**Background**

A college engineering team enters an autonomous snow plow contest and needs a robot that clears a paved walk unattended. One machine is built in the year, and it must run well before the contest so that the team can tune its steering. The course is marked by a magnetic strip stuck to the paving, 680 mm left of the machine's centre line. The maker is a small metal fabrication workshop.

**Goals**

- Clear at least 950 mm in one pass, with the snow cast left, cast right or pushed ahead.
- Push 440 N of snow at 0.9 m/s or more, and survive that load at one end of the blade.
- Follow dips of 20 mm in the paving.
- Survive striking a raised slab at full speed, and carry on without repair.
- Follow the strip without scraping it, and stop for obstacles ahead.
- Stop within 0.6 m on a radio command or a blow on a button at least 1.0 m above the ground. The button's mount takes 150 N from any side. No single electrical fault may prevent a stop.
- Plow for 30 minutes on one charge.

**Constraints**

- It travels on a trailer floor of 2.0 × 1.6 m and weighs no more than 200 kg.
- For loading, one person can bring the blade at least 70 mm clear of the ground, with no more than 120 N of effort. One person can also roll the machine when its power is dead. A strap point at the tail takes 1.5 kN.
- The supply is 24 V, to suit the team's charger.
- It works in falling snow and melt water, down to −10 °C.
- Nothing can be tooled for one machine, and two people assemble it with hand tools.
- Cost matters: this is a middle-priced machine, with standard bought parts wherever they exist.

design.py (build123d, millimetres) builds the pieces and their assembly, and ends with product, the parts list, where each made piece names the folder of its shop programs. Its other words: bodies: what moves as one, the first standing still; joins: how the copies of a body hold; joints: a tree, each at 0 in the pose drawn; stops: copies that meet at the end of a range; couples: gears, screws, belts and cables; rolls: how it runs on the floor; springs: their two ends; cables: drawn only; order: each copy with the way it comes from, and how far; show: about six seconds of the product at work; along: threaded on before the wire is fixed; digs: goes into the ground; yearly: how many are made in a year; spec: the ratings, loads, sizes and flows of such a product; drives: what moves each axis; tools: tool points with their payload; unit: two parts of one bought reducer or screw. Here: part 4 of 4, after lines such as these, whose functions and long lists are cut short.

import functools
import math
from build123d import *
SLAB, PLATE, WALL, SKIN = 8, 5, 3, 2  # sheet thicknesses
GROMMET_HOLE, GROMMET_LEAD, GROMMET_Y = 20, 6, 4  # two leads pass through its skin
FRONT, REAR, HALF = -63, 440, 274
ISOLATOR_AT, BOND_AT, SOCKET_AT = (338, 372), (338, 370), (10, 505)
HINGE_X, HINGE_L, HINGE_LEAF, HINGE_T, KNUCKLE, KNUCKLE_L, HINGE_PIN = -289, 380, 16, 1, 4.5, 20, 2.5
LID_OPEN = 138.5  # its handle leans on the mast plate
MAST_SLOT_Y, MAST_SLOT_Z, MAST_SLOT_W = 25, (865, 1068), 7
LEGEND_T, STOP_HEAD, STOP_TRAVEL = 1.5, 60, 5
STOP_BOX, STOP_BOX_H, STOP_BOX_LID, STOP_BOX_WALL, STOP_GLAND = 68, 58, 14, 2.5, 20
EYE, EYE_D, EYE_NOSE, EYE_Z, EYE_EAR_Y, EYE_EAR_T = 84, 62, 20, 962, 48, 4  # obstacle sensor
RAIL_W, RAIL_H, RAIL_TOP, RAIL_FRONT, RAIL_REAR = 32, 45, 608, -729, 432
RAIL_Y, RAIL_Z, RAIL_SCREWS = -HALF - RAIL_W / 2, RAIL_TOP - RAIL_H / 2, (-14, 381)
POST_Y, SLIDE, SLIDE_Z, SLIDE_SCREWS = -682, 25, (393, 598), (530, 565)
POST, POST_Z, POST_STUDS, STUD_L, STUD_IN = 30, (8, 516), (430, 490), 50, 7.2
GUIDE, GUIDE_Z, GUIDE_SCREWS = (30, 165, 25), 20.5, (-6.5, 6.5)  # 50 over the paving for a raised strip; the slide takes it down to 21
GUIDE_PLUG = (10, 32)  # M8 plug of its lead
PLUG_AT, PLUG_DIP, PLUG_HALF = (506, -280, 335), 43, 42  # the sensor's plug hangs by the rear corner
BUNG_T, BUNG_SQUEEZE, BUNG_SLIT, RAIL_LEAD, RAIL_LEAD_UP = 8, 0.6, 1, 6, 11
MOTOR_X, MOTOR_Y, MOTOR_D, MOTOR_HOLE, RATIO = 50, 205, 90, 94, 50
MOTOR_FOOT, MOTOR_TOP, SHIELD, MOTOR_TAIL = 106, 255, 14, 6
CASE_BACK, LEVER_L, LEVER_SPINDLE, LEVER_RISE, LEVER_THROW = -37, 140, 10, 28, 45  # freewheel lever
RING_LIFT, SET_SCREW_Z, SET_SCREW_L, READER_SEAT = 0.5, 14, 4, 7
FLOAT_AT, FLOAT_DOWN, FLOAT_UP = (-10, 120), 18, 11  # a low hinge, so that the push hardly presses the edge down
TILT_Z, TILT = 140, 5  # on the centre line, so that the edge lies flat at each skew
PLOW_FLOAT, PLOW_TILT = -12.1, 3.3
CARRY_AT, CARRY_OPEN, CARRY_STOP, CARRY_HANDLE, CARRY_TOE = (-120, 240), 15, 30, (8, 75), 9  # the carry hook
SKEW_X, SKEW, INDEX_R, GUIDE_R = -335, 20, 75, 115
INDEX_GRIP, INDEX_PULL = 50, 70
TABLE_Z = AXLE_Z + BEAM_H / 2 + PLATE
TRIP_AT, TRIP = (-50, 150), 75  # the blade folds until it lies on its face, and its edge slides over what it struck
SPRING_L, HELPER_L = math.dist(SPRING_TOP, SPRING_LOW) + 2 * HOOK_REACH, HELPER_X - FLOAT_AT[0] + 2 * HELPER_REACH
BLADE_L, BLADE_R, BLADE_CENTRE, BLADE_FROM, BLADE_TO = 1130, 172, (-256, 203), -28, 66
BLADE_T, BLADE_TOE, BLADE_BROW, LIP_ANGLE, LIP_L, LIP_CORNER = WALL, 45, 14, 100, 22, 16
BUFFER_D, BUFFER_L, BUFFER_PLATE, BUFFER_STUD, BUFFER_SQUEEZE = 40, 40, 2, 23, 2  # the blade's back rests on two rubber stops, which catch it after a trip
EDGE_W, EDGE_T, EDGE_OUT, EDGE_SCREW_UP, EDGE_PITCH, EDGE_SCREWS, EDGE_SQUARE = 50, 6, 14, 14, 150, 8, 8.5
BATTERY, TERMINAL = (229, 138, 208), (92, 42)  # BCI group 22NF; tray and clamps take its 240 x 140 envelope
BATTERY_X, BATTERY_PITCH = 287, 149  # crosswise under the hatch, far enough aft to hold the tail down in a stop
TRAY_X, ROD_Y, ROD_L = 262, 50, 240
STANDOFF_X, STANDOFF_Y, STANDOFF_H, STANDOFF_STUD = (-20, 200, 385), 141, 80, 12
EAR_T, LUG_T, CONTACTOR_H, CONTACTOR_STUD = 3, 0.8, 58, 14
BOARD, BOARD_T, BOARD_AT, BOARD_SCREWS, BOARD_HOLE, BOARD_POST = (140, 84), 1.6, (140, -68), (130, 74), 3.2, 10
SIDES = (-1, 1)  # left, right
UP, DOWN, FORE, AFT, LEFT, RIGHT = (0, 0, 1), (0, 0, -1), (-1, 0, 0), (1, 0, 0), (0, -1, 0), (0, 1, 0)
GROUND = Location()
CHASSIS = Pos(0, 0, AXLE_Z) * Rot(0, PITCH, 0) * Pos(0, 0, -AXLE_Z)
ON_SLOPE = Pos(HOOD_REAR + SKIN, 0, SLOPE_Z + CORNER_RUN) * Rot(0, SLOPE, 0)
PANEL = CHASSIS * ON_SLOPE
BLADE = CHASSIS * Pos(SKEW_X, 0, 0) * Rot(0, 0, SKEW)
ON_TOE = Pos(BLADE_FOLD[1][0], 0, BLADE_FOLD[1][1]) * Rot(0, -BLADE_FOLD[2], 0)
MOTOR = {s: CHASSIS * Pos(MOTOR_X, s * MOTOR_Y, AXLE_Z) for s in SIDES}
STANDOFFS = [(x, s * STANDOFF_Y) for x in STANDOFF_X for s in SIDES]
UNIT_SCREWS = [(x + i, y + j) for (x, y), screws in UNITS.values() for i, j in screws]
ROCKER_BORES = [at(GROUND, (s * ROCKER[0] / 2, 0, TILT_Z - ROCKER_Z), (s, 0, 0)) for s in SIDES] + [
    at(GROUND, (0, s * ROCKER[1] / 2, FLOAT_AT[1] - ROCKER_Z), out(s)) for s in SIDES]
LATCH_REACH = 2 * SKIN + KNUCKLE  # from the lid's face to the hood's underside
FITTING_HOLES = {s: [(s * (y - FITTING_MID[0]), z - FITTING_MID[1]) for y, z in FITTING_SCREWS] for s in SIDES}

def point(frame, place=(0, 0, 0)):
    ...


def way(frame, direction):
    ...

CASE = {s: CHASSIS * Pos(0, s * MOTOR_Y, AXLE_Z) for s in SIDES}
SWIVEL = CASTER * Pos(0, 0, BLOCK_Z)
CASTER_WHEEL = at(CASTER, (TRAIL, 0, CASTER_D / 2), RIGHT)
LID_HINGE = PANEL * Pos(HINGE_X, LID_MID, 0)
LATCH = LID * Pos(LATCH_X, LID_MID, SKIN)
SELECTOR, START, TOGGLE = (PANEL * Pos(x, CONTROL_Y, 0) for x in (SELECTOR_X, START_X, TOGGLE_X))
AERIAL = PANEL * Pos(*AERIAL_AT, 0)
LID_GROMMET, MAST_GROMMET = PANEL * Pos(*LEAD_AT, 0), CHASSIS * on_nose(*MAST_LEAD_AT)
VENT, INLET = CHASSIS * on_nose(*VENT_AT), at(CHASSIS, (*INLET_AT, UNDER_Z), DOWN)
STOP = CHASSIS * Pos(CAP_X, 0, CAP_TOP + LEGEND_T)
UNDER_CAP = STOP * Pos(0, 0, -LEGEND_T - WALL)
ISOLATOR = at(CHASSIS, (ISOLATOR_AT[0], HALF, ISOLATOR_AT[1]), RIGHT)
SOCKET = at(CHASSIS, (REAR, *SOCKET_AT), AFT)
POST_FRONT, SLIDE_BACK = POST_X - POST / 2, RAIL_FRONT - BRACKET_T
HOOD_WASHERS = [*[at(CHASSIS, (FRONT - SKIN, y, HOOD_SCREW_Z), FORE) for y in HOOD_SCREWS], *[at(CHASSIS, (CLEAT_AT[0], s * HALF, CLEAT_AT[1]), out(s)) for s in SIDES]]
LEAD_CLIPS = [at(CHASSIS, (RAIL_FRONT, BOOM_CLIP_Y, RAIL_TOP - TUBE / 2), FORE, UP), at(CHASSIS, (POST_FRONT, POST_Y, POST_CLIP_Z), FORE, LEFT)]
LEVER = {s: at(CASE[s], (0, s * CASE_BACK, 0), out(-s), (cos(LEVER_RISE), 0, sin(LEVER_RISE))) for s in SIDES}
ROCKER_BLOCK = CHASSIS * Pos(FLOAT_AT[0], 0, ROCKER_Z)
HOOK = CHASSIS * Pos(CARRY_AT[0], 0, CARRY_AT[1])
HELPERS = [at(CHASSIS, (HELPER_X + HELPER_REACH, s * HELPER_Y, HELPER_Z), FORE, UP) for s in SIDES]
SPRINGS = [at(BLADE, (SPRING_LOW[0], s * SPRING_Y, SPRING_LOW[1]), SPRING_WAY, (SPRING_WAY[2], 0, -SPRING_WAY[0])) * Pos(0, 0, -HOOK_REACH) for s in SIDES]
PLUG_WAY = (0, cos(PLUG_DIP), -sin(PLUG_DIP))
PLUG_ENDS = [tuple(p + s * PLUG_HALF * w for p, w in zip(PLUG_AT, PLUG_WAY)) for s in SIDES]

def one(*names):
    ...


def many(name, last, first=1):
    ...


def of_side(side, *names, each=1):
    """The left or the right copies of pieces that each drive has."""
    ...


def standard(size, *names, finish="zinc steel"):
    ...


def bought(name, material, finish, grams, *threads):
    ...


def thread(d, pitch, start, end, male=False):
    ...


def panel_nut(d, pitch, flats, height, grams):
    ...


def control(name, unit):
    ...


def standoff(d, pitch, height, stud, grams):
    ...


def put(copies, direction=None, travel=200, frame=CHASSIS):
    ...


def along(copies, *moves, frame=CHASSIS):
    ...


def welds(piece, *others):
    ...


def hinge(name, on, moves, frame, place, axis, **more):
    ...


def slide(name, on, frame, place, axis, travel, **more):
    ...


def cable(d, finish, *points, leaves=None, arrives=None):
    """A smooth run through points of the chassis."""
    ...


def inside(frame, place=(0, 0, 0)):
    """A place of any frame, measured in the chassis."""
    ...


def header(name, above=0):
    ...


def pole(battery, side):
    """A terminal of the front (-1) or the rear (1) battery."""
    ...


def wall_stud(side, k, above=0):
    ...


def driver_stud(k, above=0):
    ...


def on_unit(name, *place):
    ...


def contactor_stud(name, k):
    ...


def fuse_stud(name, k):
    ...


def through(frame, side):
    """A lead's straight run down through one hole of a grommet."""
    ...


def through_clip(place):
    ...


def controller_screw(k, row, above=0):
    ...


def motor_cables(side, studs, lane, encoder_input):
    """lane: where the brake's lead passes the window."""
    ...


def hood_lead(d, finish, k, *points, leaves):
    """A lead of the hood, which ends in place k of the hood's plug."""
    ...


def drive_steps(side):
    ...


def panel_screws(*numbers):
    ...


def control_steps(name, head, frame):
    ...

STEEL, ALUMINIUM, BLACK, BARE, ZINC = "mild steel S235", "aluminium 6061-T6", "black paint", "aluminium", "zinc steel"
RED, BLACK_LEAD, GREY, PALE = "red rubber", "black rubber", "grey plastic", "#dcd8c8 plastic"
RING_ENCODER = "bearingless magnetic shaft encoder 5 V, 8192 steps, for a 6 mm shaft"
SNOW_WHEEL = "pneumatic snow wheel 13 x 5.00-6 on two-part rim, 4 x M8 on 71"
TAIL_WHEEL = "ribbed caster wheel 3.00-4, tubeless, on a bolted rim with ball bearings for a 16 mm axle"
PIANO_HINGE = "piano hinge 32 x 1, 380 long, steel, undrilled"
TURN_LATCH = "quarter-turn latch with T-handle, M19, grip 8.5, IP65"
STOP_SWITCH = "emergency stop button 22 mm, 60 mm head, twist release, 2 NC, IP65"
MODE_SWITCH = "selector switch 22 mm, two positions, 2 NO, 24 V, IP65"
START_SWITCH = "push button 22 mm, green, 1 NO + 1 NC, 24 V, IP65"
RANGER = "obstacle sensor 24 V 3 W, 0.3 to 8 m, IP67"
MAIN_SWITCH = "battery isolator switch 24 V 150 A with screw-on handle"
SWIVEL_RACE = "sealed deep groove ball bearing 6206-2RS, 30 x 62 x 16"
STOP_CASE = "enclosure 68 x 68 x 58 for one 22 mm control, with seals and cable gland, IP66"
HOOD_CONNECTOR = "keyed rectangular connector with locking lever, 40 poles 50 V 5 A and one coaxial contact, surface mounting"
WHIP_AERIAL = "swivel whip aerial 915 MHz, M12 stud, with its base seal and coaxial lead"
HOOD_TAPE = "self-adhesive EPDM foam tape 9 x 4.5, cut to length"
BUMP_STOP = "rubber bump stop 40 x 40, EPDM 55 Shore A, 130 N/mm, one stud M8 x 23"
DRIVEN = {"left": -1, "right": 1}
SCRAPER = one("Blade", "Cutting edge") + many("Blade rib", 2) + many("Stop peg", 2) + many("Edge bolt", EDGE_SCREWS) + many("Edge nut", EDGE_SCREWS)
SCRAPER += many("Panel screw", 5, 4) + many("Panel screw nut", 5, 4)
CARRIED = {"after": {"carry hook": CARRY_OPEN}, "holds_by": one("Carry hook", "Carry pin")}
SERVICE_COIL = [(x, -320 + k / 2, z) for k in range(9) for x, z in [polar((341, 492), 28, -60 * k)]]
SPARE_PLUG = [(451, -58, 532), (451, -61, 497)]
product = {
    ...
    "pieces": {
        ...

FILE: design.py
        "Encoder ring": bought(RING_ENCODER, STEEL, "blackened steel", 29, thread(3, 0.5, (-7.5, 0, SET_SCREW_Z), (-MOTOR_TAIL / 2, 0, SET_SCREW_Z))),
        "Drive rim": bought(SNOW_WHEEL, STEEL, "white paint", 1400),
        "Drive tyre": bought(SNOW_WHEEL, "rubber", "black rubber", 2500),
        "Tyre valve": bought(SNOW_WHEEL, "rubber", "black rubber", 10),
        "Caster rim": bought(TAIL_WHEEL, STEEL, "grey paint", 780),
        "Caster bearings": bought(TAIL_WHEEL, "bearing steel", "steel", 125),
        "Caster tyre": bought(TAIL_WHEEL, "rubber", "black rubber", 1080),
        "Fixed leaf": bought(PIANO_HINGE, STEEL, BLACK, 78),
        "Moving leaf": bought(PIANO_HINGE, STEEL, BLACK, 64),
        "Latch housing": bought(TURN_LATCH, "zinc", BLACK, 25, thread(19, 1, (0, 0, 0), (0, 0, 0.2 - LATCH_REACH), male=True)),
        "Latch handle": bought(TURN_LATCH, "zinc", BLACK, 60),
        "Latch cam": bought(TURN_LATCH, STEEL, ZINC, 15),
        "Latch nut": panel_nut(19, 1, 22, 2.5, 3),
        **control("Stop", STOP_SWITCH), **control("Selector", MODE_SWITCH), **control("Start", START_SWITCH),
        "Stop button": bought(STOP_SWITCH, "PA6", "red plastic", 24),
        "Stop box lid": bought(STOP_CASE, "PC", "black plastic", 22),
        "Stop box": bought(STOP_CASE, "PC", "black plastic", 55),
        "Selector knob": bought(MODE_SWITCH, "PA6", "black plastic", 6),
        "Start button": bought(START_SWITCH, "PA6", "#1d6b52 plastic", 6),
        "Toggle switch": bought("sealed miniature toggle switch, on-off, 28 V 5 A, M6 bush with O-ring", "brass", "nickel", 5, thread(6, 0.75, (0, 0, -SKIN), (0, 0, 7), male=True)),
        "Toggle nut": panel_nut(6, 0.75, 8, 2, 0.5),
        "Aerial": bought(WHIP_AERIAL, "ABS", "black plastic", 35, thread(12, 1, (0, 0, 0), (0, 0, -14), male=True)),
        "Aerial whip": bought(WHIP_AERIAL, "ABS", "white plastic", 8),
        "Aerial nut": panel_nut(12, 1, 15, 2.5, 2),
        "Grommet": bought("closed membrane grommet, flange 23, for a 20 mm hole in 2 mm sheet, pierced for its leads", "rubber", "black rubber", 2),
        "Hood vent": bought("snap-in mushroom vent, bore 32, for a 36 mm hole in 2 mm sheet", "rubber EPDM", "black rubber", 14),
        "Floor vent": bought("snap-in mushroom vent, bore 32, for a 36 mm hole in 5 mm plate", "rubber EPDM", "black rubber", 15),
        "Vent filter": bought("open-cell filter foam disc 10 ppi, 10 thick, for a 32 mm bore", "foam", "black foam", 0.3),
        "Left hood seal": bought(HOOD_TAPE, "foam", "black foam", 4),
        "Right hood seal": bought(HOOD_TAPE, "foam", "black foam", 4),
        "Battery packing": bought("self-adhesive EPDM foam strip 18 x 12, 200 long", "foam", "black foam", 5),
        "Lead clip": bought("self-adhesive cable clip 19 x 19 for a 6 mm lead", "PA6", "grey plastic", 1),
        "Obstacle sensor": bought(RANGER, "ABS", "white plastic", 260),
        "Obstacle window": bought(RANGER, "PC", "#f0691e plastic", 60),
        "Guide sensor": bought("magnetic guide sensor 165 wide, range 10 to 60 mm, 24 V 2 W, IP64, with a lead on an M8 plug", "aluminium", "black plastic", 250,
                               *[thread(4, 0.7, (0, 0, z), (-13, 0, z)) for z in GUIDE_SCREWS]),
        "Sensor plug": bought("D-sub 9 cable plug and socket with hoods, mated", "ABS", PALE, 45),
        "Battery": bought("sealed lead-acid battery 12 V 55 Ah, group 22NF", "ABS", "dark grey plastic", 17500),
        "Breaker": bought("circuit breaker 48 V 100 A with reset lever, surface mounting", "bakelite", "black plastic", 150),
        "Negative bar": bought("busbar 150 A with two M8 studs, bonded to its base", "brass", "tin", 180, *[thread(5, 0.8, (*p, 0), (*p, 12)) for p in FITTING_HOLES[1]]),
        "Isolator": bought(MAIN_SWITCH, "PA6", "black plastic", 210, thread(22, 1, (0, 0, -WALL), (0, 0, 7), male=True), thread(8, 1, (0, 0, 7), (0, 0, -2))),
        "Isolator handle": bought(MAIN_SWITCH, "PA6", "black plastic", 8, thread(8, 1, (0, 0, 7), (0, 0, -1), male=True)),
        "Charge socket": bought("charge socket XLR 3, 24 V 8 A, M22, with cap", "zinc", "black plastic", 35, thread(22, 1, (0, 0, 0), (0, 0, -14), male=True)),
        "Panel nut": panel_nut(22, 1, 26, 2.5, 4),
        "Motor driver": bought("two-channel DC motor driver 24 V, 2 x 60 A, with current limit, encoder inputs and a separate logic supply input", "aluminium", "black anodised aluminium", 650),
        "Controller": bought("programmable logic controller 24 V 8 W, 14 in, 10 out, 2 serial ports", "ABS", "grey plastic", 600),
        "Converter": bought("DC-DC converter 18 to 36 V in, 24 V 2.5 A out", "aluminium", BARE, 250, *[thread(5, 0.8, (*p, 0), (*p, 12)) for p in FITTING_HOLES[-1]]),
        "Stop receiver": bought("wireless emergency stop receiver 24 V 2 W, two safety contacts 3 A", "ABS", "yellow plastic", 160),
        "Safety relay": bought("two-channel safety relay 24 V 2 W, cross-fault detection, monitored manual reset, four safety contacts 6 A", "PA6", "yellow plastic", 220),
        "Hood socket": bought(HOOD_CONNECTOR, "PA6", "grey plastic", 90),
        "Hood plug": bought(HOOD_CONNECTOR, "PA6", "grey plastic", 110),
        "Contactor": bought("sealed DC contactor 150 A with mirror contact, coil 24 V 4 W", "PA6", "black plastic", 400,
                            *[thread(8, 1.25, (s * CONTACTOR_STUD, 0, CONTACTOR_H), (s * CONTACTOR_STUD, 0, CONTACTOR_H + 16), male=True) for s in SIDES]),
        "Precharge resistor": bought("wirewound precharge resistor 220 ohm 20 W with M8 ring lugs", "ceramic", "white ceramic", 18),
        "Return diode": bought("rectifier diode 200 V 50 A with M8 ring lugs", "copper", "black plastic", 14),
        "Control fuse": bought("blade fuse holder 32 V with two M5 studs and a 5 A fuse", "PA6", "black plastic", 45),
        "Charge fuse": bought("blade fuse holder 32 V with two M5 studs and a 10 A fuse", "PA6", "black plastic", 45),
        "Plate standoff": standoff(6, 1, STANDOFF_H, STANDOFF_STUD, 58),
        "Board standoff": standoff(3, 0.5, BOARD_POST, 6, 2.2),
        "Slot nut": bought("slot nut M5 for a 6 mm slot", "stainless steel 304", "stainless steel", 5, thread(5, 0.8, (0, 0, 0.9), (0, 0, -5))),
        "Hub key": bought("parallel key DIN6885 A 6 x 6 x 32, steel C45", "steel C45", "bright steel", 8.7),
        "Brake key": bought("parallel key DIN6885 A 2 x 2 x 6, steel C45", "steel C45", "bright steel", 0.18),
        "Index pin": bought(f"detent pin 12 x {INDEX_GRIP} with ring, stainless, 68 kN double shear", "stainless steel 304", "stainless steel", 68),
        "Rocker bush": bought("flanged composite bush 12 x 14 x 12, flange 20", "mild steel strip with sintered bronze and PTFE lining", "tin-plated steel", 4.9),
        "Trip buffer": bought(BUMP_STOP, "rubber EPDM", "black rubber", 55),
        "Buffer stud": bought(BUMP_STOP, STEEL, ZINC, 28, thread(8, 1.25, (0, 0, 0), (0, 0, -BUFFER_STUD), male=True)),
        "Swivel inner ring": bought(SWIVEL_RACE, "bearing steel", "steel", 65),
        "Swivel outer ring": bought(SWIVEL_RACE, "bearing steel", "steel", 135),
        "Edge bolt": bought("carriage bolt M8 x 20, DIN 603, class 8.8, black zinc flake", ZINC, "blackened steel", 13, thread(8, 1.25, (0, 0, -20), (0, 0, -6.25), male=True)),
        "Guide washer": bought("large or penny washer ISO7093 M10, 30 x 2.5, zinc steel", ZINC, ZINC, 12),
        "Pivot washer": bought("large or penny washer ISO7093 M16, 50 x 3, zinc steel", ZINC, ZINC, 41),
        "Hood washer": bought("large or penny washer ISO7093 M6, 18 x 1.6, zinc steel", ZINC, "blackened steel", 2.8),
        "Stem clip": bought("shaft circlip DIN 471 30 x 1.5, groove 28.6 x 1.6", "spring steel", "blackened spring steel", 3.2),
        # Screws in tapped holes and the post's studs are set with medium threadlocker.
        **standard("ISO4017 M8x16", "Cradle bolt", "Wheel bolt"), **standard("ISO4017 M8x20", "Wing bolt"), **standard("ISO4017 M8x25", "Hub bolt"),
        **standard("ISO4017 M8x40", "Bar bolt"), **standard("ISO4017 M8x50", "Rail bolt"), **standard("ISO4017 M8x70", "Block bolt"),
        **standard("ISO4017 M10x65", "Guide bolt"), **standard("ISO4017 M16x80", "Pivot bolt"), **standard("ISO4017 M16x130", "Caster axle"),
        **standard("ISO7380 M5x16", "Obstacle sensor screw"), **standard("ISO7380 M5x12", "Slide screw", "Fitting screw", "Panel screw"),
        **standard("ISO7380 M6x16", "Hood screw", finish="blackened steel"), **standard("ISO7380 M6x16", "Mast screw"), **standard("ISO7380 M8x20", "Fork screw"),
        **standard("ISO4762 M3x6", "Board screw"), **standard("ISO4762 M3x10", "Reader screw"), **standard("ISO4762 M3x30", "Motor cap screw"),
        **standard("ISO10642 M3x35", "Brake screw"), **standard("ISO4762 M4x10", "Unit screw"), **standard("ISO4762 M6x16", "Plate screw"),
        **standard("ISO4762 M4x40", "Guide sensor screw", finish="stainless steel"), **standard("ISO4026 M3x4", "Encoder set screw"),
        **standard(f"ROD M5x{STUD_L}", "Post stud"), **standard(f"ROD M6x{ROD_L}", "Battery rod"),
        **standard("ISO7040 M5", "Post nut", "Obstacle sensor nut", "Panel screw nut"),
        **standard("ISO7040 M6", "Mast nut", "Rod nut", "Standoff nut"), **standard("ISO7040 M8", "Bar nut", "Rail nut", "Block nut", "Edge nut", "Buffer nut"),
        **standard("ISO7040 M10", "Guide nut"), **standard("ISO7040 M16", "Pivot nut", "Axle nut"), **standard("ISO4035 M8", "Stud nut"),
        **standard("CLINCH M6", "Clinch nut"), **standard("ISO7089 M12", "Pin washer"), **standard("DIN6799 10", "Pin clip"),
    },
    "bodies": {
        "chassis": one("Floor"),
        **{f"{name} wheel": of_side(s, "Output shaft", "Hub key", "Hub", "Hub washer", "Hub bolt", "Drive rim", "Drive tyre", "Tyre valve") + of_side(s, "Wheel bolt", each=4)
           for name, s in DRIVEN.items()},
        **{f"{name} armature": of_side(s, "Motor armature", "Brake key", "Brake disc", "Encoder ring", "Encoder set screw") for name, s in DRIVEN.items()},
        "caster fork": one("Caster stem", "Inner spacer", "Stem clip", "Left fork leg", "Right fork leg", "Caster bearings", "Caster axle", "Axle nut")
        + many("Swivel inner ring", 2) + many("Caster tube", 2) + many("Fork screw", 4) + many("Axle spacer", 2),
        "caster wheel": one("Caster rim", "Caster tyre"),
        **{f"{name} freewheel": of_side(s, "Freewheel lever") for name, s in DRIVEN.items()},
        "carry hook": many("Carry hook", 2) + ["Hook handle-1", "Hitch pin-2", "Pin washer-3", "Pin clip-3"],
        "rocker": one("Rocker block") + many("Rocker bush", 4),
        "push beam": one("Push beam", "Carry pin", "Hinge pin", "Pivot sleeve", "Guide sleeve", "Index sleeve", "Pivot washer", "Pivot bolt", "Pivot nut", "Guide washer", "Guide bolt", "Guide nut")
        + many("Beam fork", 2) + many("Spring pin", 4, 3) + ["Pin washer-4", "Pin clip-4"],
        "pivot plate": one("Pivot plate") + many("Spring pin", 2) + many("Trip pin", 2) + many("Pin washer", 6, 5) + many("Pin clip", 6, 5) + many("Trip spring", 2)
        + many("Buffer lug", 2) + many("Buffer stud", 2) + many("Trip buffer", 2) + many("Buffer nut", 2),
        "blade": SCRAPER + one("Spring bar"),
        "index pin": one("Index pin"),
        "lid": one("Lid", "Moving leaf", "Latch housing", "Latch nut"),
        "latch": one("Latch handle", "Latch cam"),
        "stop button": one("Stop button"),
        "sensor plug": one("Sensor plug"),
    },
    "joins": [
        # MIG fillets on the steel, TIG on the aluminium boom, spot welds on the hinge's leaves
        *welds("Floor-1", *one("Left side", "Right side", "Front wall", "Rear wall", "Left cradle", "Right cradle"), *many("Hinge cheek", 2), *many("Tilt ear", 2), *many("Hitch lug", 2)),
        *welds("Left side-1", *one("Shelf", "Front wall", "Rear wall")), *welds("Right side-1", *one("Shelf", "Front wall", "Rear wall")),
        *[join for cheek in many("Hinge cheek", 2) for join in welds(cheek, *many("Stop bar", 2), *many("Tilt ear", 2), *one("Helper bar", "Hinge sleeve"))],
        *welds("Rear wall-1", "Tail deck-1", *many("Tail brace", 2)), *welds("Tail deck-1", *many("Tail brace", 2)),
        *welds("Hood-1", "Fixed leaf-1", *many("Hood cleat", 2), *many("Mast saddle", 2)), *welds("Lid-1", "Moving leaf-1"),
        *welds("Mast-1", *one("Mast foot", "Mast plate", "Mast step"), *many("Mast saddle", 2)), *welds("Mast step-1", *many("Mast saddle", 2)),
        *welds("Boom rail-1", *one("Outrigger", "Boom stay", "Boom gusset"), *many("Rail sleeve", 2)), *welds("Outrigger-1", *one("Boom stay", "Boom gusset", "Post bracket")),
        *welds("Left fork leg-1", "Right fork leg-1", "Caster tube-1"), *welds("Right fork leg-1", "Caster tube-2"),
        *welds("Push beam-1", *one("Pivot sleeve", "Guide sleeve", "Index sleeve"), *many("Beam fork", 2)), *welds("Pivot plate-1", *many("Spring pin", 2), *many("Buffer lug", 2)),
        *welds("Beam fork-1", "Carry pin-1", "Spring pin-3"), *welds("Beam fork-2", "Carry pin-1", "Spring pin-4"), *welds("Hook handle-1", *many("Carry hook", 2)),
        *welds("Blade rib-1", "Blade-1", "Spring bar-1", "Stop peg-1"), *welds("Blade rib-2", "Blade-1", "Spring bar-1", "Stop peg-2"),
        *[[nut, "Front wall-1", "press"] for nut in many("Clinch nut", 3)], ["Clinch nut-4", "Hood cleat-1", "press"], ["Clinch nut-5", "Hood cleat-2", "press"],
        *[[nut, "Mast cap-1", "press"] for nut in many("Clinch nut", 7, 6)], *[[bush, "Rocker block-1", "press"] for bush in many("Rocker bush", 4)],
        *[[seal, "Hood-1", "glue"] for seal in one("Lid seal", "Left hood seal", "Right hood seal")], ["Lead clip-1", "Outrigger-1", "glue"], ["Lead clip-2", "Post-1", "glue"],
        *[[strip, "Battery tray-1", "glue"] for strip in many("Battery packing", 2)], ["Battery packing-3", "Battery-1", "glue"],
        *[[copy, "Hood-1", "snap"] for copy in [*many("Grommet", 2), "Hood vent-1"]], ["Floor vent-1", "Floor-1", "snap"], ["Stem clip-1", "Caster stem-1", "snap"],
        ["Vent filter-1", "Hood vent-1", "press"], ["Vent filter-2", "Floor vent-1", "press"],
        *[[bung, "Boom rail-1", "press"] for bung in many("Rail bung", 2)],
    ],
    "joints": [
        *[hinge(f"{name} wheel", "chassis", f"{name} wheel", CASE[s], (0, 0, 0), LEFT) for name, s in DRIVEN.items()],
        *[hinge(f"{name} motor", "chassis", f"{name} armature", MOTOR[s], (0, 0, 0), UP) for name, s in DRIVEN.items()],
        hinge("caster swivel", "chassis", "caster fork", SWIVEL, (0, 0, 0), UP, holds_by="load"),
        hinge("caster wheel", "caster fork", "caster wheel", CASTER_WHEEL, (0, 0, 0), DOWN),
        *[hinge(f"{name} freewheel", "chassis", f"{name} freewheel", LEVER[s], (0, 0, 0), (0, 0, -s), range=[0, LEVER_THROW],
                holds_by=[*of_side(s, "Freewheel lever"), f"{name.title()} gear case-1"]) for name, s in DRIVEN.items()],
        hinge("carry hook", "chassis", "carry hook", HOOK, (0, 0, 0), LEFT, range=[0, CARRY_OPEN], holds_by="hand"),
        hinge("blade tilt", "chassis", "rocker", CHASSIS, (FLOAT_AT[0], 0, TILT_Z), AFT, range=[-TILT, TILT], **CARRIED),
        hinge("blade float", "rocker", "push beam", CHASSIS, (FLOAT_AT[0], 0, FLOAT_AT[1]), RIGHT, range=[-FLOAT_DOWN, FLOAT_UP], **CARRIED),
        slide("index pin", "push beam", CHASSIS, (SKEW_X + INDEX_R, 0, TABLE_Z), UP, INDEX_PULL, comes_out=True),
        hinge("blade skew", "push beam", "pivot plate", BLADE, (0, 0, TABLE_Z), UP, range=[-2 * SKEW, 0], after={"index pin": INDEX_PULL}, holds_by=one("Index pin", "Pivot plate")),
        hinge("blade trip", "pivot plate", "blade", BLADE, (TRIP_AT[0], 0, TRIP_AT[1]), LEFT, range=[0, TRIP], holds_by="load"),
        hinge("lid", "chassis", "lid", LID_HINGE, (0, 0, KNUCKLE / 2), LEFT, range=[0, LID_OPEN], after={"latch": 90}, holds_by="hand"),
        hinge("latch", "lid", "latch", LATCH, (0, 0, 0), UP, range=[0, 90], holds_by=one("Latch handle", "Latch housing")),
        slide("stop button", "chassis", STOP, (0, 0, 0), DOWN, STOP_TRAVEL, holds_by=one("Stop button", "Stop collar")),
        hinge("sensor plug", "chassis", "sensor plug", CHASSIS, PLUG_AT, PLUG_WAY, slack=True),
    ],
    "stops": [
        *[{"joint": "carry hook", "at": angle, "between": ["Carry hook-1", "Stop bar-2"]} for angle in (0, CARRY_OPEN)],
        *[{"joint": "blade tilt", "at": s * TILT, "between": ["Rocker block-1", *of_side(s, "Hinge cheek")]} for s in SIDES],
        {"joint": "blade float", "at": -FLOAT_DOWN, "between": ["Beam fork-1", "Stop bar-1"]},
        {"joint": "blade float", "at": FLOAT_UP, "between": ["Push beam-1", "Hinge cheek-1"]},
        *[{"joint": "blade skew", "at": angle, "between": one("Pivot plate", "Guide sleeve")} for angle in (-2 * SKEW, 0)],
        {"joint": "blade trip", "at": 0, "between": one("Blade", "Trip buffer")},
        {"joint": "blade trip", "at": TRIP, "between": one("Stop peg", "Pivot plate")},
    ],
    "couples": [{"follows": f"{name} motor", "drive": f"{name} wheel", "ratio": RATIO, "between": of_side(s, "Motor armature", "Output shaft"), "unit": True}
                for name, s in DRIVEN.items()],
    # The worm passes 70 %: 1.6 N m at 26 A gives 55 N m, or 670 N of push; the driver's limit of 40 A gives the peak, and the top speed is 1.04 m/s.
    # The driver ramps at 1.5 m/s2 and the brakes give 25 N m a wheel, or 1.8 m/s2; the tail lifts only at 3 m/s2.
    "drives": [{"joint": f"{name} wheel", "by": of_side(s, "Motor stator", "Motor armature"), "rated": 55, "peak": 85, "speed": 360, "brake": True}
               for name, s in DRIVEN.items()],
    "rolls": {"along": list(FORE), "wheels": [["left wheel", "Drive tyre-1"], ["right wheel", "Drive tyre-2"], ["caster wheel", "Caster tyre-1"]]},
    "springs": [*[{"copy": copy, "from": ["pivot plate", point(place)], "to": ["blade", point(place, (0, 0, SPRING_L))]} for copy, place in zip(many("Trip spring", 2), SPRINGS)],
                *[{"copy": copy, "from": ["chassis", point(place)], "to": ["push beam", point(place, (0, 0, HELPER_L))]} for copy, place in zip(many("Helper spring", 2), HELPERS)]],
    # Rails:
    #   battery, 24 V 100 A: two batteries in series, breaker (under the hatch), isolator; the return runs over the negative bar, which is bonded to the tub.
    #   drive, 24 V 100 A: the battery rail through both contactors. It feeds only the driver, which is limited to 2 x 40 A.
    #     Across each contactor lie a resistor that precharges the driver but can't turn a motor, and a diode that returns the motors' braking current to the batteries.
    #   control, 24 V 5 A: from the first contactor's live stud through the control fuse beside it, to the stop board.
    #     There 3 A feed the safety relay, the receiver and the converter, and 2 A the relay's first three contacts.
    #   logic, 24 V 2.5 A from the converter: controller, the driver's logic, guide sensor, obstacle sensor and panel controls.
    #   encoders, 5 V 0.1 A from the driver.
    #   charge, 8 A: from the socket through its 10 A fuse and the breaker, so that the batteries charge with the isolator off.
    # Every lead between the batteries and a fuse is 16 mm2. Each motor has one channel of the driver and two 6 mm2 leads; its encoder goes to that channel's input.
    # Each channel of the safety relay runs through one contact of the stop button and one of the receiver.
    # Two of its contacts feed the contactors' coils. The third feeds both brakes (0.29 A each), so a stop drops them whatever the controller or the coasting motors do;
    # the controller reads that contact as READY, and can only close the brakes sooner, by the board's transistor.
    # The fourth breaks the brakes' return, and is linked to the relay's own negative terminal. So a fault in one of the two leads can't hold the brakes open.
    # The relay stays off until the start button is pressed and both contactors' mirror contacts have closed.
    # All leads of the hood end in one keyed plug under the hatch. From its socket the stop and start buttons go to the stop board, the aerial to the receiver,
    # the guide sensor and the service lead to the controller's ports, and the obstacle sensor, selector and toggle to its inputs. There is no fan.
    # The steel tub sheds the heat; air enters at the floor's vent and leaves, with any charging gas, through the vent at the top of the hood.
    "cables": [
        cable(8, BLACK_LEAD, pole(-1, -1), (BATTERY_X, -TERMINAL[0], 518), pole(1, -1), leaves=(1, 0, 1.2), arrives=(1, 0, -1.2)),  # series link
        cable(8, RED, pole(-1, 1), (270, 104, 550), (322, 148, 600), fuse_stud("breaker", -1), leaves=UP, arrives=(0.3, 0.4, -1)),
        cable(8, RED, fuse_stud("breaker", 1), (350, 242, 570), (352, 260, 535), (354, 258, 500), (358, 225, 455), (360, 188, 410), inside(ISOLATOR, (15, 0, -61)),
              leaves=(0, 1, 0.6), arrives=(0, 1, -0.3)),
        cable(8, RED, inside(ISOLATOR, (-15, 0, -61)), (305, 188, 405), (285, 225, 455), (274, 260, 500), (272, 260, 550), (266, 236, 600), contactor_stud("first", 1),
              leaves=(0, -1, 0.3), arrives=(-0.2, -1, -0.6)),
        cable(8, RED, contactor_stud("first", -1), (202, 195, 603), contactor_stud("second", 1), leaves=(-1, 0, 1), arrives=(-1, 0, -1)),
        cable(8, RED, contactor_stud("second", -1), (132, 160, 625), (92, 92, 610), driver_stud(3), leaves=(-0.3, -0.5, 1), arrives=DOWN),
        cable(8, BLACK_LEAD, pole(1, 1), (300, 118, 509), (255, 165, 496), (100, 183, 494), (5, 183, 492), wall_stud(1, -1), leaves=(-0.4, 1, 0.8), arrives=DOWN),
        cable(8, BLACK_LEAD, wall_stud(1, 1), (-45, 212, 480), (-47, 195, 520), (-25, 160, 575), (50, 70, 612), driver_stud(2), leaves=UP, arrives=DOWN),
        *motor_cables(-1, (0, 1), 4, 40),
        *motor_cables(1, (5, 4), 104, 80),
        cable(8, RED, contactor_stud("first", 1), (285, 206, 590), fuse_stud("control fuse", 1), leaves=(1, 0.4, 0.6), arrives=DOWN),
        cable(4, RED, fuse_stud("control fuse", -1), (285, 150, 568), (215, 128, 556), (202, 50, 560), header("supply", 15), header("supply"), leaves=(-0.2, -1, 1), arrives=DOWN),  # control supply
        cable(4, BLACK_LEAD, driver_stud(2), (110, 30, 585), (175, -20, 585), header("supply"), leaves=(0.5, -0.3, 1), arrives=DOWN),  # its return
        *[cable(5, GREY, header("contactors"), (167, -18, 580), (x, 60, 572), (x, 135, 551), on_unit(f"{name} contactor", 0, -27, 30), leaves=UP, arrives=RIGHT)
          for name, x in (("first", 196), ("second", 170))],  # coil, and one side of the mirror contact
        cable(3, GREY, on_unit("first contactor", -19, 19, 30), on_unit("second contactor", 19, 19, 30), leaves=(-1, 1, 0), arrives=(-1, -1, 0)),  # it puts the two mirror contacts in series
        cable(6, GREY, header("receiver"), (88, -109, 574), (55, -146, 580), on_unit("receiver", 0, 25, 30), leaves=UP, arrives=DOWN),
        cable(6, GREY, header("relay inputs"), header("relay inputs", 50), (125, -135, 614), on_unit("safety relay", 7.5, 33, 60), leaves=UP, arrives=DOWN),
        cable(5, GREY, header("relay contacts"), header("relay contacts", 45), (112, -120, 620), on_unit("safety relay", -7.5, 33, 60), leaves=UP, arrives=DOWN),
        cable(4, GREY, header("converter"), (80, -45, 570), (20, -100, 565), (-40, -165, 545), (-47, -178, 505), wall_stud(-1, -1), leaves=UP, arrives=DOWN),
        cable(4, GREY, wall_stud(-1, 1), (-15, -232, 485), (100, -240, 497), (225, -252, 500), (250, -260, 535), (258, -252, 588), controller_screw(0, -1), leaves=UP, arrives=(0, 0.8, -1)),
        cable(4, GREY, header("controller"), header("controller", 40), (245, -140, 612), controller_screw(1, 1), leaves=UP, arrives=DOWN),
        cable(4, GREY, controller_screw(2, 1), (255, -145, 624), (195, -70, 600), on_unit("driver", 44, -60, 28), leaves=UP, arrives=DOWN),  # serial line and logic supply to the driver
        cable(4, BLACK_LEAD, controller_screw(8, -1), (340, -252, 585), (338, -261, 545), (338, -252, 480), (338, -235, 420), (BOND_AT[0], -HALF + 12, BOND_AT[1]),
              leaves=(0, -1, 0.9), arrives=LEFT),  # the controller's earth
        cable(6, GREY, on_unit("hood socket", -18, 20, 14), (156, -160, 552), (158, -124, 572), header("hood"), leaves=(-1, 0.7, 0.5), arrives=DOWN),
        cable(6, GREY, on_unit("hood socket", 18, 0, 14), (222, -188, 555), (232, -168, 587), controller_screw(0, 1), leaves=(1, 0.2, 0.8), arrives=(1, 0, -1)),
        cable(3, BLACK_LEAD, on_unit("hood socket", -18, -20, 14), (150, -240, 548), (90, -242, 562), (50, -222, 570), on_unit("receiver", 0, -20, 30), leaves=FORE, arrives=DOWN),
        hood_lead(GROMMET_LEAD, GREY, 3, inside(STOP, (0, 0, -47)), *[inside(UNDER_CAP, (0, 0, -STOP_BOX_H - STOP_GLAND - k)) for k in (0, 10)], (45, -28, 900), *through(MAST_GROMMET, -1),
                  (110, -120, 700), leaves=DOWN),
        hood_lead(GROMMET_LEAD, GREY, 4, (0, MAST_SLOT_Y, EYE_Z - 20), (22, MAST_SLOT_Y - 2, EYE_Z - 32), (34, -6, 875), *through(MAST_GROMMET, 1), (118, -110, 700), leaves=AFT),
        *[hood_lead(4, GREY, k, inside(frame, (0, 0, -deep)), *way_round, (x, 120, 690), (x, -100, 690), leaves=way(ON_SLOPE, DOWN)) for frame, deep, way_round, x, k in (
            (SELECTOR, 47, [(178, 190, 686)], 176, 5), (START, 47, [(305, 225, 612), (240, 205, 650)], 184, 6),
            (TOGGLE, 16, [(372, 240, 604), (310, 245, 625), (245, 212, 658)], 192, 7))],
        hood_lead(3, BLACK_LEAD, 2, inside(AERIAL, (0, 0, -14)), (160, 150, 715), (160, -110, 700), leaves=way(ON_SLOPE, DOWN)),
        cable(8, RED, fuse_stud("breaker", 1), (378, 212, 576), fuse_stud("charge fuse", 1), leaves=(1, 0, 0.7), arrives=(0.5, 0, -1)),  # charge leads
        cable(4, RED, fuse_stud("charge fuse", -1), (402, 150, 572), (400, 80, 550), (394, 24, 514), inside(SOCKET, (4, 0, -24)), leaves=(0, -0.6, 1), arrives=AFT),
        cable(4, BLACK_LEAD, inside(SOCKET, (-4, 0, -24)), (385, 10, 512), (340, 65, 528), pole(1, 1), leaves=FORE, arrives=(-0.5, 0.5, -1)),
        # The guide sensor's lead hangs between its two clips, outside the swing of the blade
        cable(RAIL_LEAD, BLACK_LEAD, (POST_FRONT - GUIDE[0] / 2, POST_Y, GUIDE_Z + GUIDE[2] / 2 + GUIDE_PLUG[1]), *through_clip(LEAD_CLIPS[1]),
              (-803, -672, 230), (-778, -630, 290), (-755, -535, 325), (-772, -468, 378), (-776, -443, 440), (-770, -444, 505), (-748, -420, 572),
              *through_clip(LEAD_CLIPS[0]), (-750, -338, 593), (-769, -318, 595), (-760, -295, 596),
              *[(x, RAIL_Y, RAIL_Z + RAIL_LEAD_UP) for x in (RAIL_FRONT - 12, RAIL_FRONT - 2, RAIL_FRONT + 10, *RAIL_SCREWS, RAIL_REAR + 2, RAIL_REAR + 12)],
              (468, -304, 570), (482, -335, 500), (498, -345, 420), PLUG_ENDS[0], PLUG_AT, leaves=UP, arrives=PLUG_WAY),
        hood_lead(GROMMET_LEAD, PALE, 1, PLUG_AT, PLUG_ENDS[1], (510, -236, 297), (528, -220, 292), (567, -212, 312), (591, -189, 371), (560, -156, 449), (495, -102, 545), (468, -62, 626),
                  *through(LID_GROMMET, -1), (400, -72, 588), (385, -165, 618), (290, -222, 660), leaves=PLUG_WAY),
        hood_lead(GROMMET_LEAD, PALE, 0, (350, -262, 690), (368, -314, 632), (381, -318, 540), *SERVICE_COIL, (221, -314, 451), (176, -314, 488), (213, -316, 610),
                  (290, -305, 690), (355, -211, 728), (391, -123, 700), (425, -70, 675), *through(LID_GROMMET, 1), (392, -66, 580), (375, -170, 620), (285, -232, 652),
                  leaves=(0.3, -1, -0.6)),  # service lead
        cable(6, PALE, inside(LID_GROMMET, (0, GROMMET_Y, 8)), (454, -45, 600), (452, -54, 560), SPARE_PLUG[0], leaves=way(ON_SLOPE, AFT), arrives=DOWN),  # its spare branch
        cable(14, PALE, *SPARE_PLUG),  # and that branch's plug
    ],
    "order": [
        put("Floor-1"), put("Left side-1", UP, 50), put("Shelf-1", RIGHT, 600), put("Right side-1", RIGHT, 100), put("Front wall-1", FORE, 50),
        put("Rear wall-1", AFT, 50), put(many("Hinge cheek", 2) + many("Hitch lug", 2), DOWN, 50), put(many("Tilt ear", 2), DOWN, 160),
        put(many("Stop bar", 2) + one("Helper bar", "Hinge sleeve"), LEFT, 400),
        put(one("Left cradle", "Right cradle"), DOWN, 200),
        put("Tail deck-1", AFT, 50, GROUND), put(many("Tail brace", 2), AFT, 350, GROUND), put(many("Clinch nut", 3), AFT, 30),
        {"group": "rocker", "steps": [put("Rocker block-1"), *[put(bush, UP, 20, ROCKER_BLOCK * place) for bush, place in zip(many("Rocker bush", 4), ROCKER_BORES)]]},
        {"group": "beam", "steps": [
            put("Push beam-1"), put(one("Pivot sleeve", "Guide sleeve", "Index sleeve"), UP, 80), put("Beam fork-1", LEFT, 30), put("Beam fork-2", RIGHT, 30),
            put(["Carry pin-1", "Spring pin-3"], LEFT, 150), put("Spring pin-4", RIGHT, 30)]},
        {"group": "hook", "steps": [put("Hook handle-1"), put("Carry hook-1", LEFT, 20), put("Carry hook-2", RIGHT, 20)]},
        {"group": "pivot plate", "steps": [put("Pivot plate-1"), put("Spring pin-1", LEFT, 60, BLADE), put("Spring pin-2", RIGHT, 60, BLADE), put(many("Buffer lug", 2), UP, 30)]},
        {"group": "blade", "steps": [
            put("Blade-1"), put(many("Blade rib", 2), AFT, 200, BLADE), put(one("Spring bar", "Stop peg"), LEFT, 800, BLADE), put("Stop peg-2", RIGHT, 500, BLADE),
            put("Cutting edge-1", UP, 60, BLADE * ON_TOE), put(many("Edge bolt", EDGE_SCREWS), UP, 60, BLADE * ON_TOE), put(many("Edge nut", EDGE_SCREWS), DOWN, 40, BLADE * ON_TOE),
            *panel_screws(4, 5)]},
        put("@rocker", DOWN, 80), put("Tilt pin-1", FORE, 130), put("Pin washer-1", AFT, 20), put("Pin clip-1", RIGHT, 25),
        along("@hook", (-60, 0, 0), (-100, 0, 0)), put(many("Hitch pin", 2), LEFT, 150),
        along("@beam", (0, 0, 2), (-20, 0, 0), (0, 0, -200)), put("Hinge pin-1", LEFT, 130), put(many("Pin washer", 4, 2), RIGHT, 30), put(many("Pin clip", 4, 2), FORE, 25),
        put("Helper spring-1", LEFT, 50), put("Helper spring-2", RIGHT, 50),
        put("@pivot plate", UP, 120), put(one("Pivot washer", "Guide washer"), UP, 30), put(one("Pivot bolt", "Guide bolt", "Index pin"), UP, 100),
        *[put(of_side(s, "Buffer stud", "Trip buffer"), FORE, 60, BLADE) for s in SIDES], put(many("Buffer nut", 2), AFT, 30, BLADE),
        put(one("Pivot nut", "Guide nut"), DOWN, 50), put("@blade", FORE, 250, BLADE), put("Trip pin-1", RIGHT, 40, BLADE), put("Trip pin-2", LEFT, 40, BLADE),
        put("Pin washer-5", LEFT, 30, BLADE), put("Pin washer-6", RIGHT, 30, BLADE), put(many("Pin clip", 6, 5), FORE, 25, BLADE),
        put("Trip spring-1", LEFT, 60, BLADE), put("Trip spring-2", RIGHT, 60, BLADE),
        put("Floor vent-1", DOWN, 30), put("Vent filter-2", UP, 30),
        put(one("Negative bar", "Converter"), AFT, 60), put(many("Fitting screw", 4), FORE, 30), *panel_screws(3),
        put(many("Bar spacer", 2), FORE, 30), put("Yellow bar-1", UP, 400), put(many("Bar bolt", 2), FORE, 60), put(many("Bar nut", 2), AFT, 30),
        *drive_steps(-1), *drive_steps(1),
        {"group": "fork", "steps": [put("Left fork leg-1"), put("Right fork leg-1", RIGHT, 30), put("Caster tube-1", LEFT, 30), put("Caster tube-2", RIGHT, 30)]},

        {"group": "caster", "steps": [
            put("Caster block-1"), put(["Swivel outer ring-2", "Swivel inner ring-2"], DOWN, 60, GROUND), put(one("Outer spacer", "Inner spacer"), DOWN, 50, GROUND),
            put(one("Swivel outer ring", "Swivel inner ring"), DOWN, 40, GROUND), put("Bearing retainer-1", DOWN, 20, GROUND), put("Caster stem-1", DOWN, 80, GROUND),
            put("Stem clip-1", UP, 30, GROUND)]},
        put("@caster", DOWN, 100, GROUND), put(many("Block bolt", 4), UP, 90, GROUND), put(many("Block nut", 4), DOWN, 40, GROUND),
        put("@fork", DOWN, 40, GROUND), put(many("Fork screw", 4), DOWN, 40, GROUND), put(one("Caster bearings", "Caster rim", "Caster tyre"), DOWN, 200, GROUND),
        put(many("Axle spacer", 2), DOWN, 8, GROUND), put("Caster axle-1", LEFT, 200), put("Axle nut-1", RIGHT, 40),
        along("Isolator-1", (0, -200, 0), (0, 0, 500)), put("Panel nut-1", RIGHT, 30), put("Isolator handle-1", RIGHT, 30),
        put(many("Plate standoff", 6), UP, 40),
        *[along(nut, (0, 0, -15), (100 - x, -y / 2, 0), (0, 0, 300)) for nut, (x, y) in zip(many("Standoff nut", 6), STANDOFFS)],
        put("Battery tray-1", UP, 550), put(many("Battery rod", 2), UP, 550), put(many("Rod nut", 2), DOWN, 60),
        put("Battery packing-1", RIGHT, 30), put("Battery packing-2", LEFT, 30), put("Battery-1", UP, 550), put("Battery packing-3", AFT, 30),
        put("Battery-2", UP, 550), put(many("Battery clamp", 2), UP, 350), put(many("Rod nut", 4, 3), UP, 350),
        {"group": "boom", "steps": [
            put("Boom rail-1"), put(many("Rail sleeve", 2), LEFT, 50), put("Outrigger-1", LEFT, 50), put("Boom stay-1", UP, 60), put("Boom gusset-1", UP, 30), put("Post bracket-1", FORE, 30),
            put("Rail bung-1", FORE, 20), put("Rail bung-2", AFT, 20)]},
        {"group": "slide", "steps": [put("Post slide-1"), put(many("Slot nut", 4), UP, 230)]},
        put("@boom", LEFT, 200), put(many("Rail bolt", 2), LEFT, 70), put(many("Rail nut", 2), RIGHT, 40),
        put("@slide", FORE, 50), put(many("Slide screw", 2), AFT, 30), put(many("Post stud", 2), FORE, 40), put("Post-1", FORE, 70), put(many("Post nut", 2), FORE, 30),
        put("Guide sensor-1", FORE, 40), put(many("Guide sensor screw", 2), AFT, 60), put(many("Lead clip", 2), FORE, 30),
        {"group": "electrics", "steps": [
            put("Electronics plate-1"),
            put(one("Motor driver", "Controller", "Stop receiver", "Safety relay", "Hood socket", "Breaker", "Control fuse", "Charge fuse") + many("Contactor", 2), UP, 100),
            put(many("Unit screw", len(UNIT_SCREWS)), UP, 100), put(many("Precharge resistor", 2), UP, 40), put(many("Return diode", 2), UP, 40), put(many("Stud nut", 4), UP, 40),
            put(many("Board standoff", 4), UP, 100), put("Stop board-1", UP, 100), put(many("Board screw", 4), UP, 100)]},
        put("@electrics", UP, 400), put(many("Plate screw", 6), UP, 400), put("Hood plug-1", UP, 300), put("Charge socket-1", AFT, 50), put("Panel nut-2", FORE, 40),
        {"group": "mast", "steps": [
            put("Mast-1"), put("Mast saddle-1", LEFT, 30), put("Mast saddle-2", RIGHT, 30), put("Mast foot-1", AFT, 60), put("Mast plate-1", AFT, 150), put("Mast step-1", FORE, 80)]},
        {"group": "mast cap", "steps": [
            put("Mast cap-1"), put("Clinch nut-6", RIGHT, 20), put("Clinch nut-7", LEFT, 20), put("Stop legend-1", UP, 20), put("Stop box lid-1", DOWN, 120),
            *control_steps("Stop", "Stop button", STOP), put("Stop box-1", DOWN, 120)]},
        {"group": "hood", "steps": [
            put("Hood-1"), put(many("Hood cleat", 2), DOWN, 150), put("@mast", UP, 150), put(one("Fixed leaf", "Moving leaf"), UP, 30, PANEL), put("Lid-1", UP, 30, PANEL),
            put("Clinch nut-4", RIGHT, 20), put("Clinch nut-5", LEFT, 20), put("Lid seal-1", AFT, 300, PANEL), put("Left hood seal-1", LEFT, 30), put("Right hood seal-1", RIGHT, 30),
            put(one("Latch housing", "Latch handle"), UP, 40, PANEL), put("Latch nut-1", DOWN, 30, PANEL), put("Latch cam-1", DOWN, 30, PANEL),
            *control_steps("Selector", "Selector knob", PANEL), *control_steps("Start", "Start button", PANEL),
            put("Toggle switch-1", DOWN, 40, PANEL), put(one("Toggle nut", "Aerial", "Aerial whip", "Grommet"), UP, 40, PANEL), put("Aerial nut-1", DOWN, 30, PANEL),
            put("Grommet-2", UP, 30, MAST_GROMMET), put("Hood vent-1", UP, 30, VENT), put("Vent filter-1", DOWN, 30, VENT),
            put(many("Mast screw", 2), UP, 50), put(many("Mast nut", 2), DOWN, 30), *panel_screws(1, 2),
            put(one("Obstacle sensor", "Obstacle window"), FORE, 100), put(many("Obstacle sensor screw", 2), FORE, 80), put(many("Obstacle sensor nut", 2), AFT, 20),
            put("@mast cap", UP, 130), put("Mast screw-3", LEFT, 30), put("Mast screw-4", RIGHT, 30)]},
        put("@hood", UP, 350), *[put(f"{name}-{k + 1}", UP, 30, place) for name in ("Hood washer", "Hood screw") for k, place in enumerate(HOOD_WASHERS)],
        put("Sensor plug-1", LEFT, 200),
    ],
    "show": [
        {"move": {"carry hook": CARRY_OPEN}, "seconds": 0.3},
        {"move": {"blade float": PLOW_FLOAT, "blade tilt": PLOW_TILT}, "seconds": 0.6},
        {"move": {"roll": 1200, "carry hook": 0}, "seconds": 1.8},
        {"move": {"roll": 1225, "blade trip": 15, "blade float": -9.9, "blade tilt": 2.5, "carry hook": CARRY_OPEN}, "seconds": 0.15},
        {"move": {"roll": 1260, "blade trip": 35, "blade float": -8, "blade tilt": 1.9}, "seconds": 0.15},
        {"move": {"roll": 1320, "blade trip": 68}, "seconds": 0.3},
        {"move": {"blade trip": 0, "blade float": 0, "blade tilt": 0}, "seconds": 0.6},
        {"move": {"carry hook": 0, "index pin": INDEX_PULL}, "seconds": 0.3},
        {"move": {"blade skew": -2 * SKEW, "caster swivel": 180}, "seconds": 0.9},
        {"move": {"roll": 0, "index pin": 0}, "seconds": 1.6},
    ],
    "digs": SCRAPER,  # it scrapes the paving and doesn't enter it: the float's last 6 degrees follow a dip below the wheels' level
    "tools": [{"on": "Cutting edge-1", "at": point(BLADE * ON_TOE, (-EDGE_OUT, 0, BLADE_T + EDGE_T)), "payload_kg": 0}],  # it pushes snow, and carries nothing
    "spec": {
        "grams": 150000,
        "volts": 24,
        "loads": [*[{"on": "Cutting edge-1", "newtons": 440, "way": list(AFT), "at": point(BLADE * ON_TOE, (0, y, BLADE_T + EDGE_T))} for y in (0, BLADE_L / 2 - EDGE_W)],
                  *[{"joint": f"{name} wheel", "newton_metres": 85} for name in DRIVEN]],
    },
}
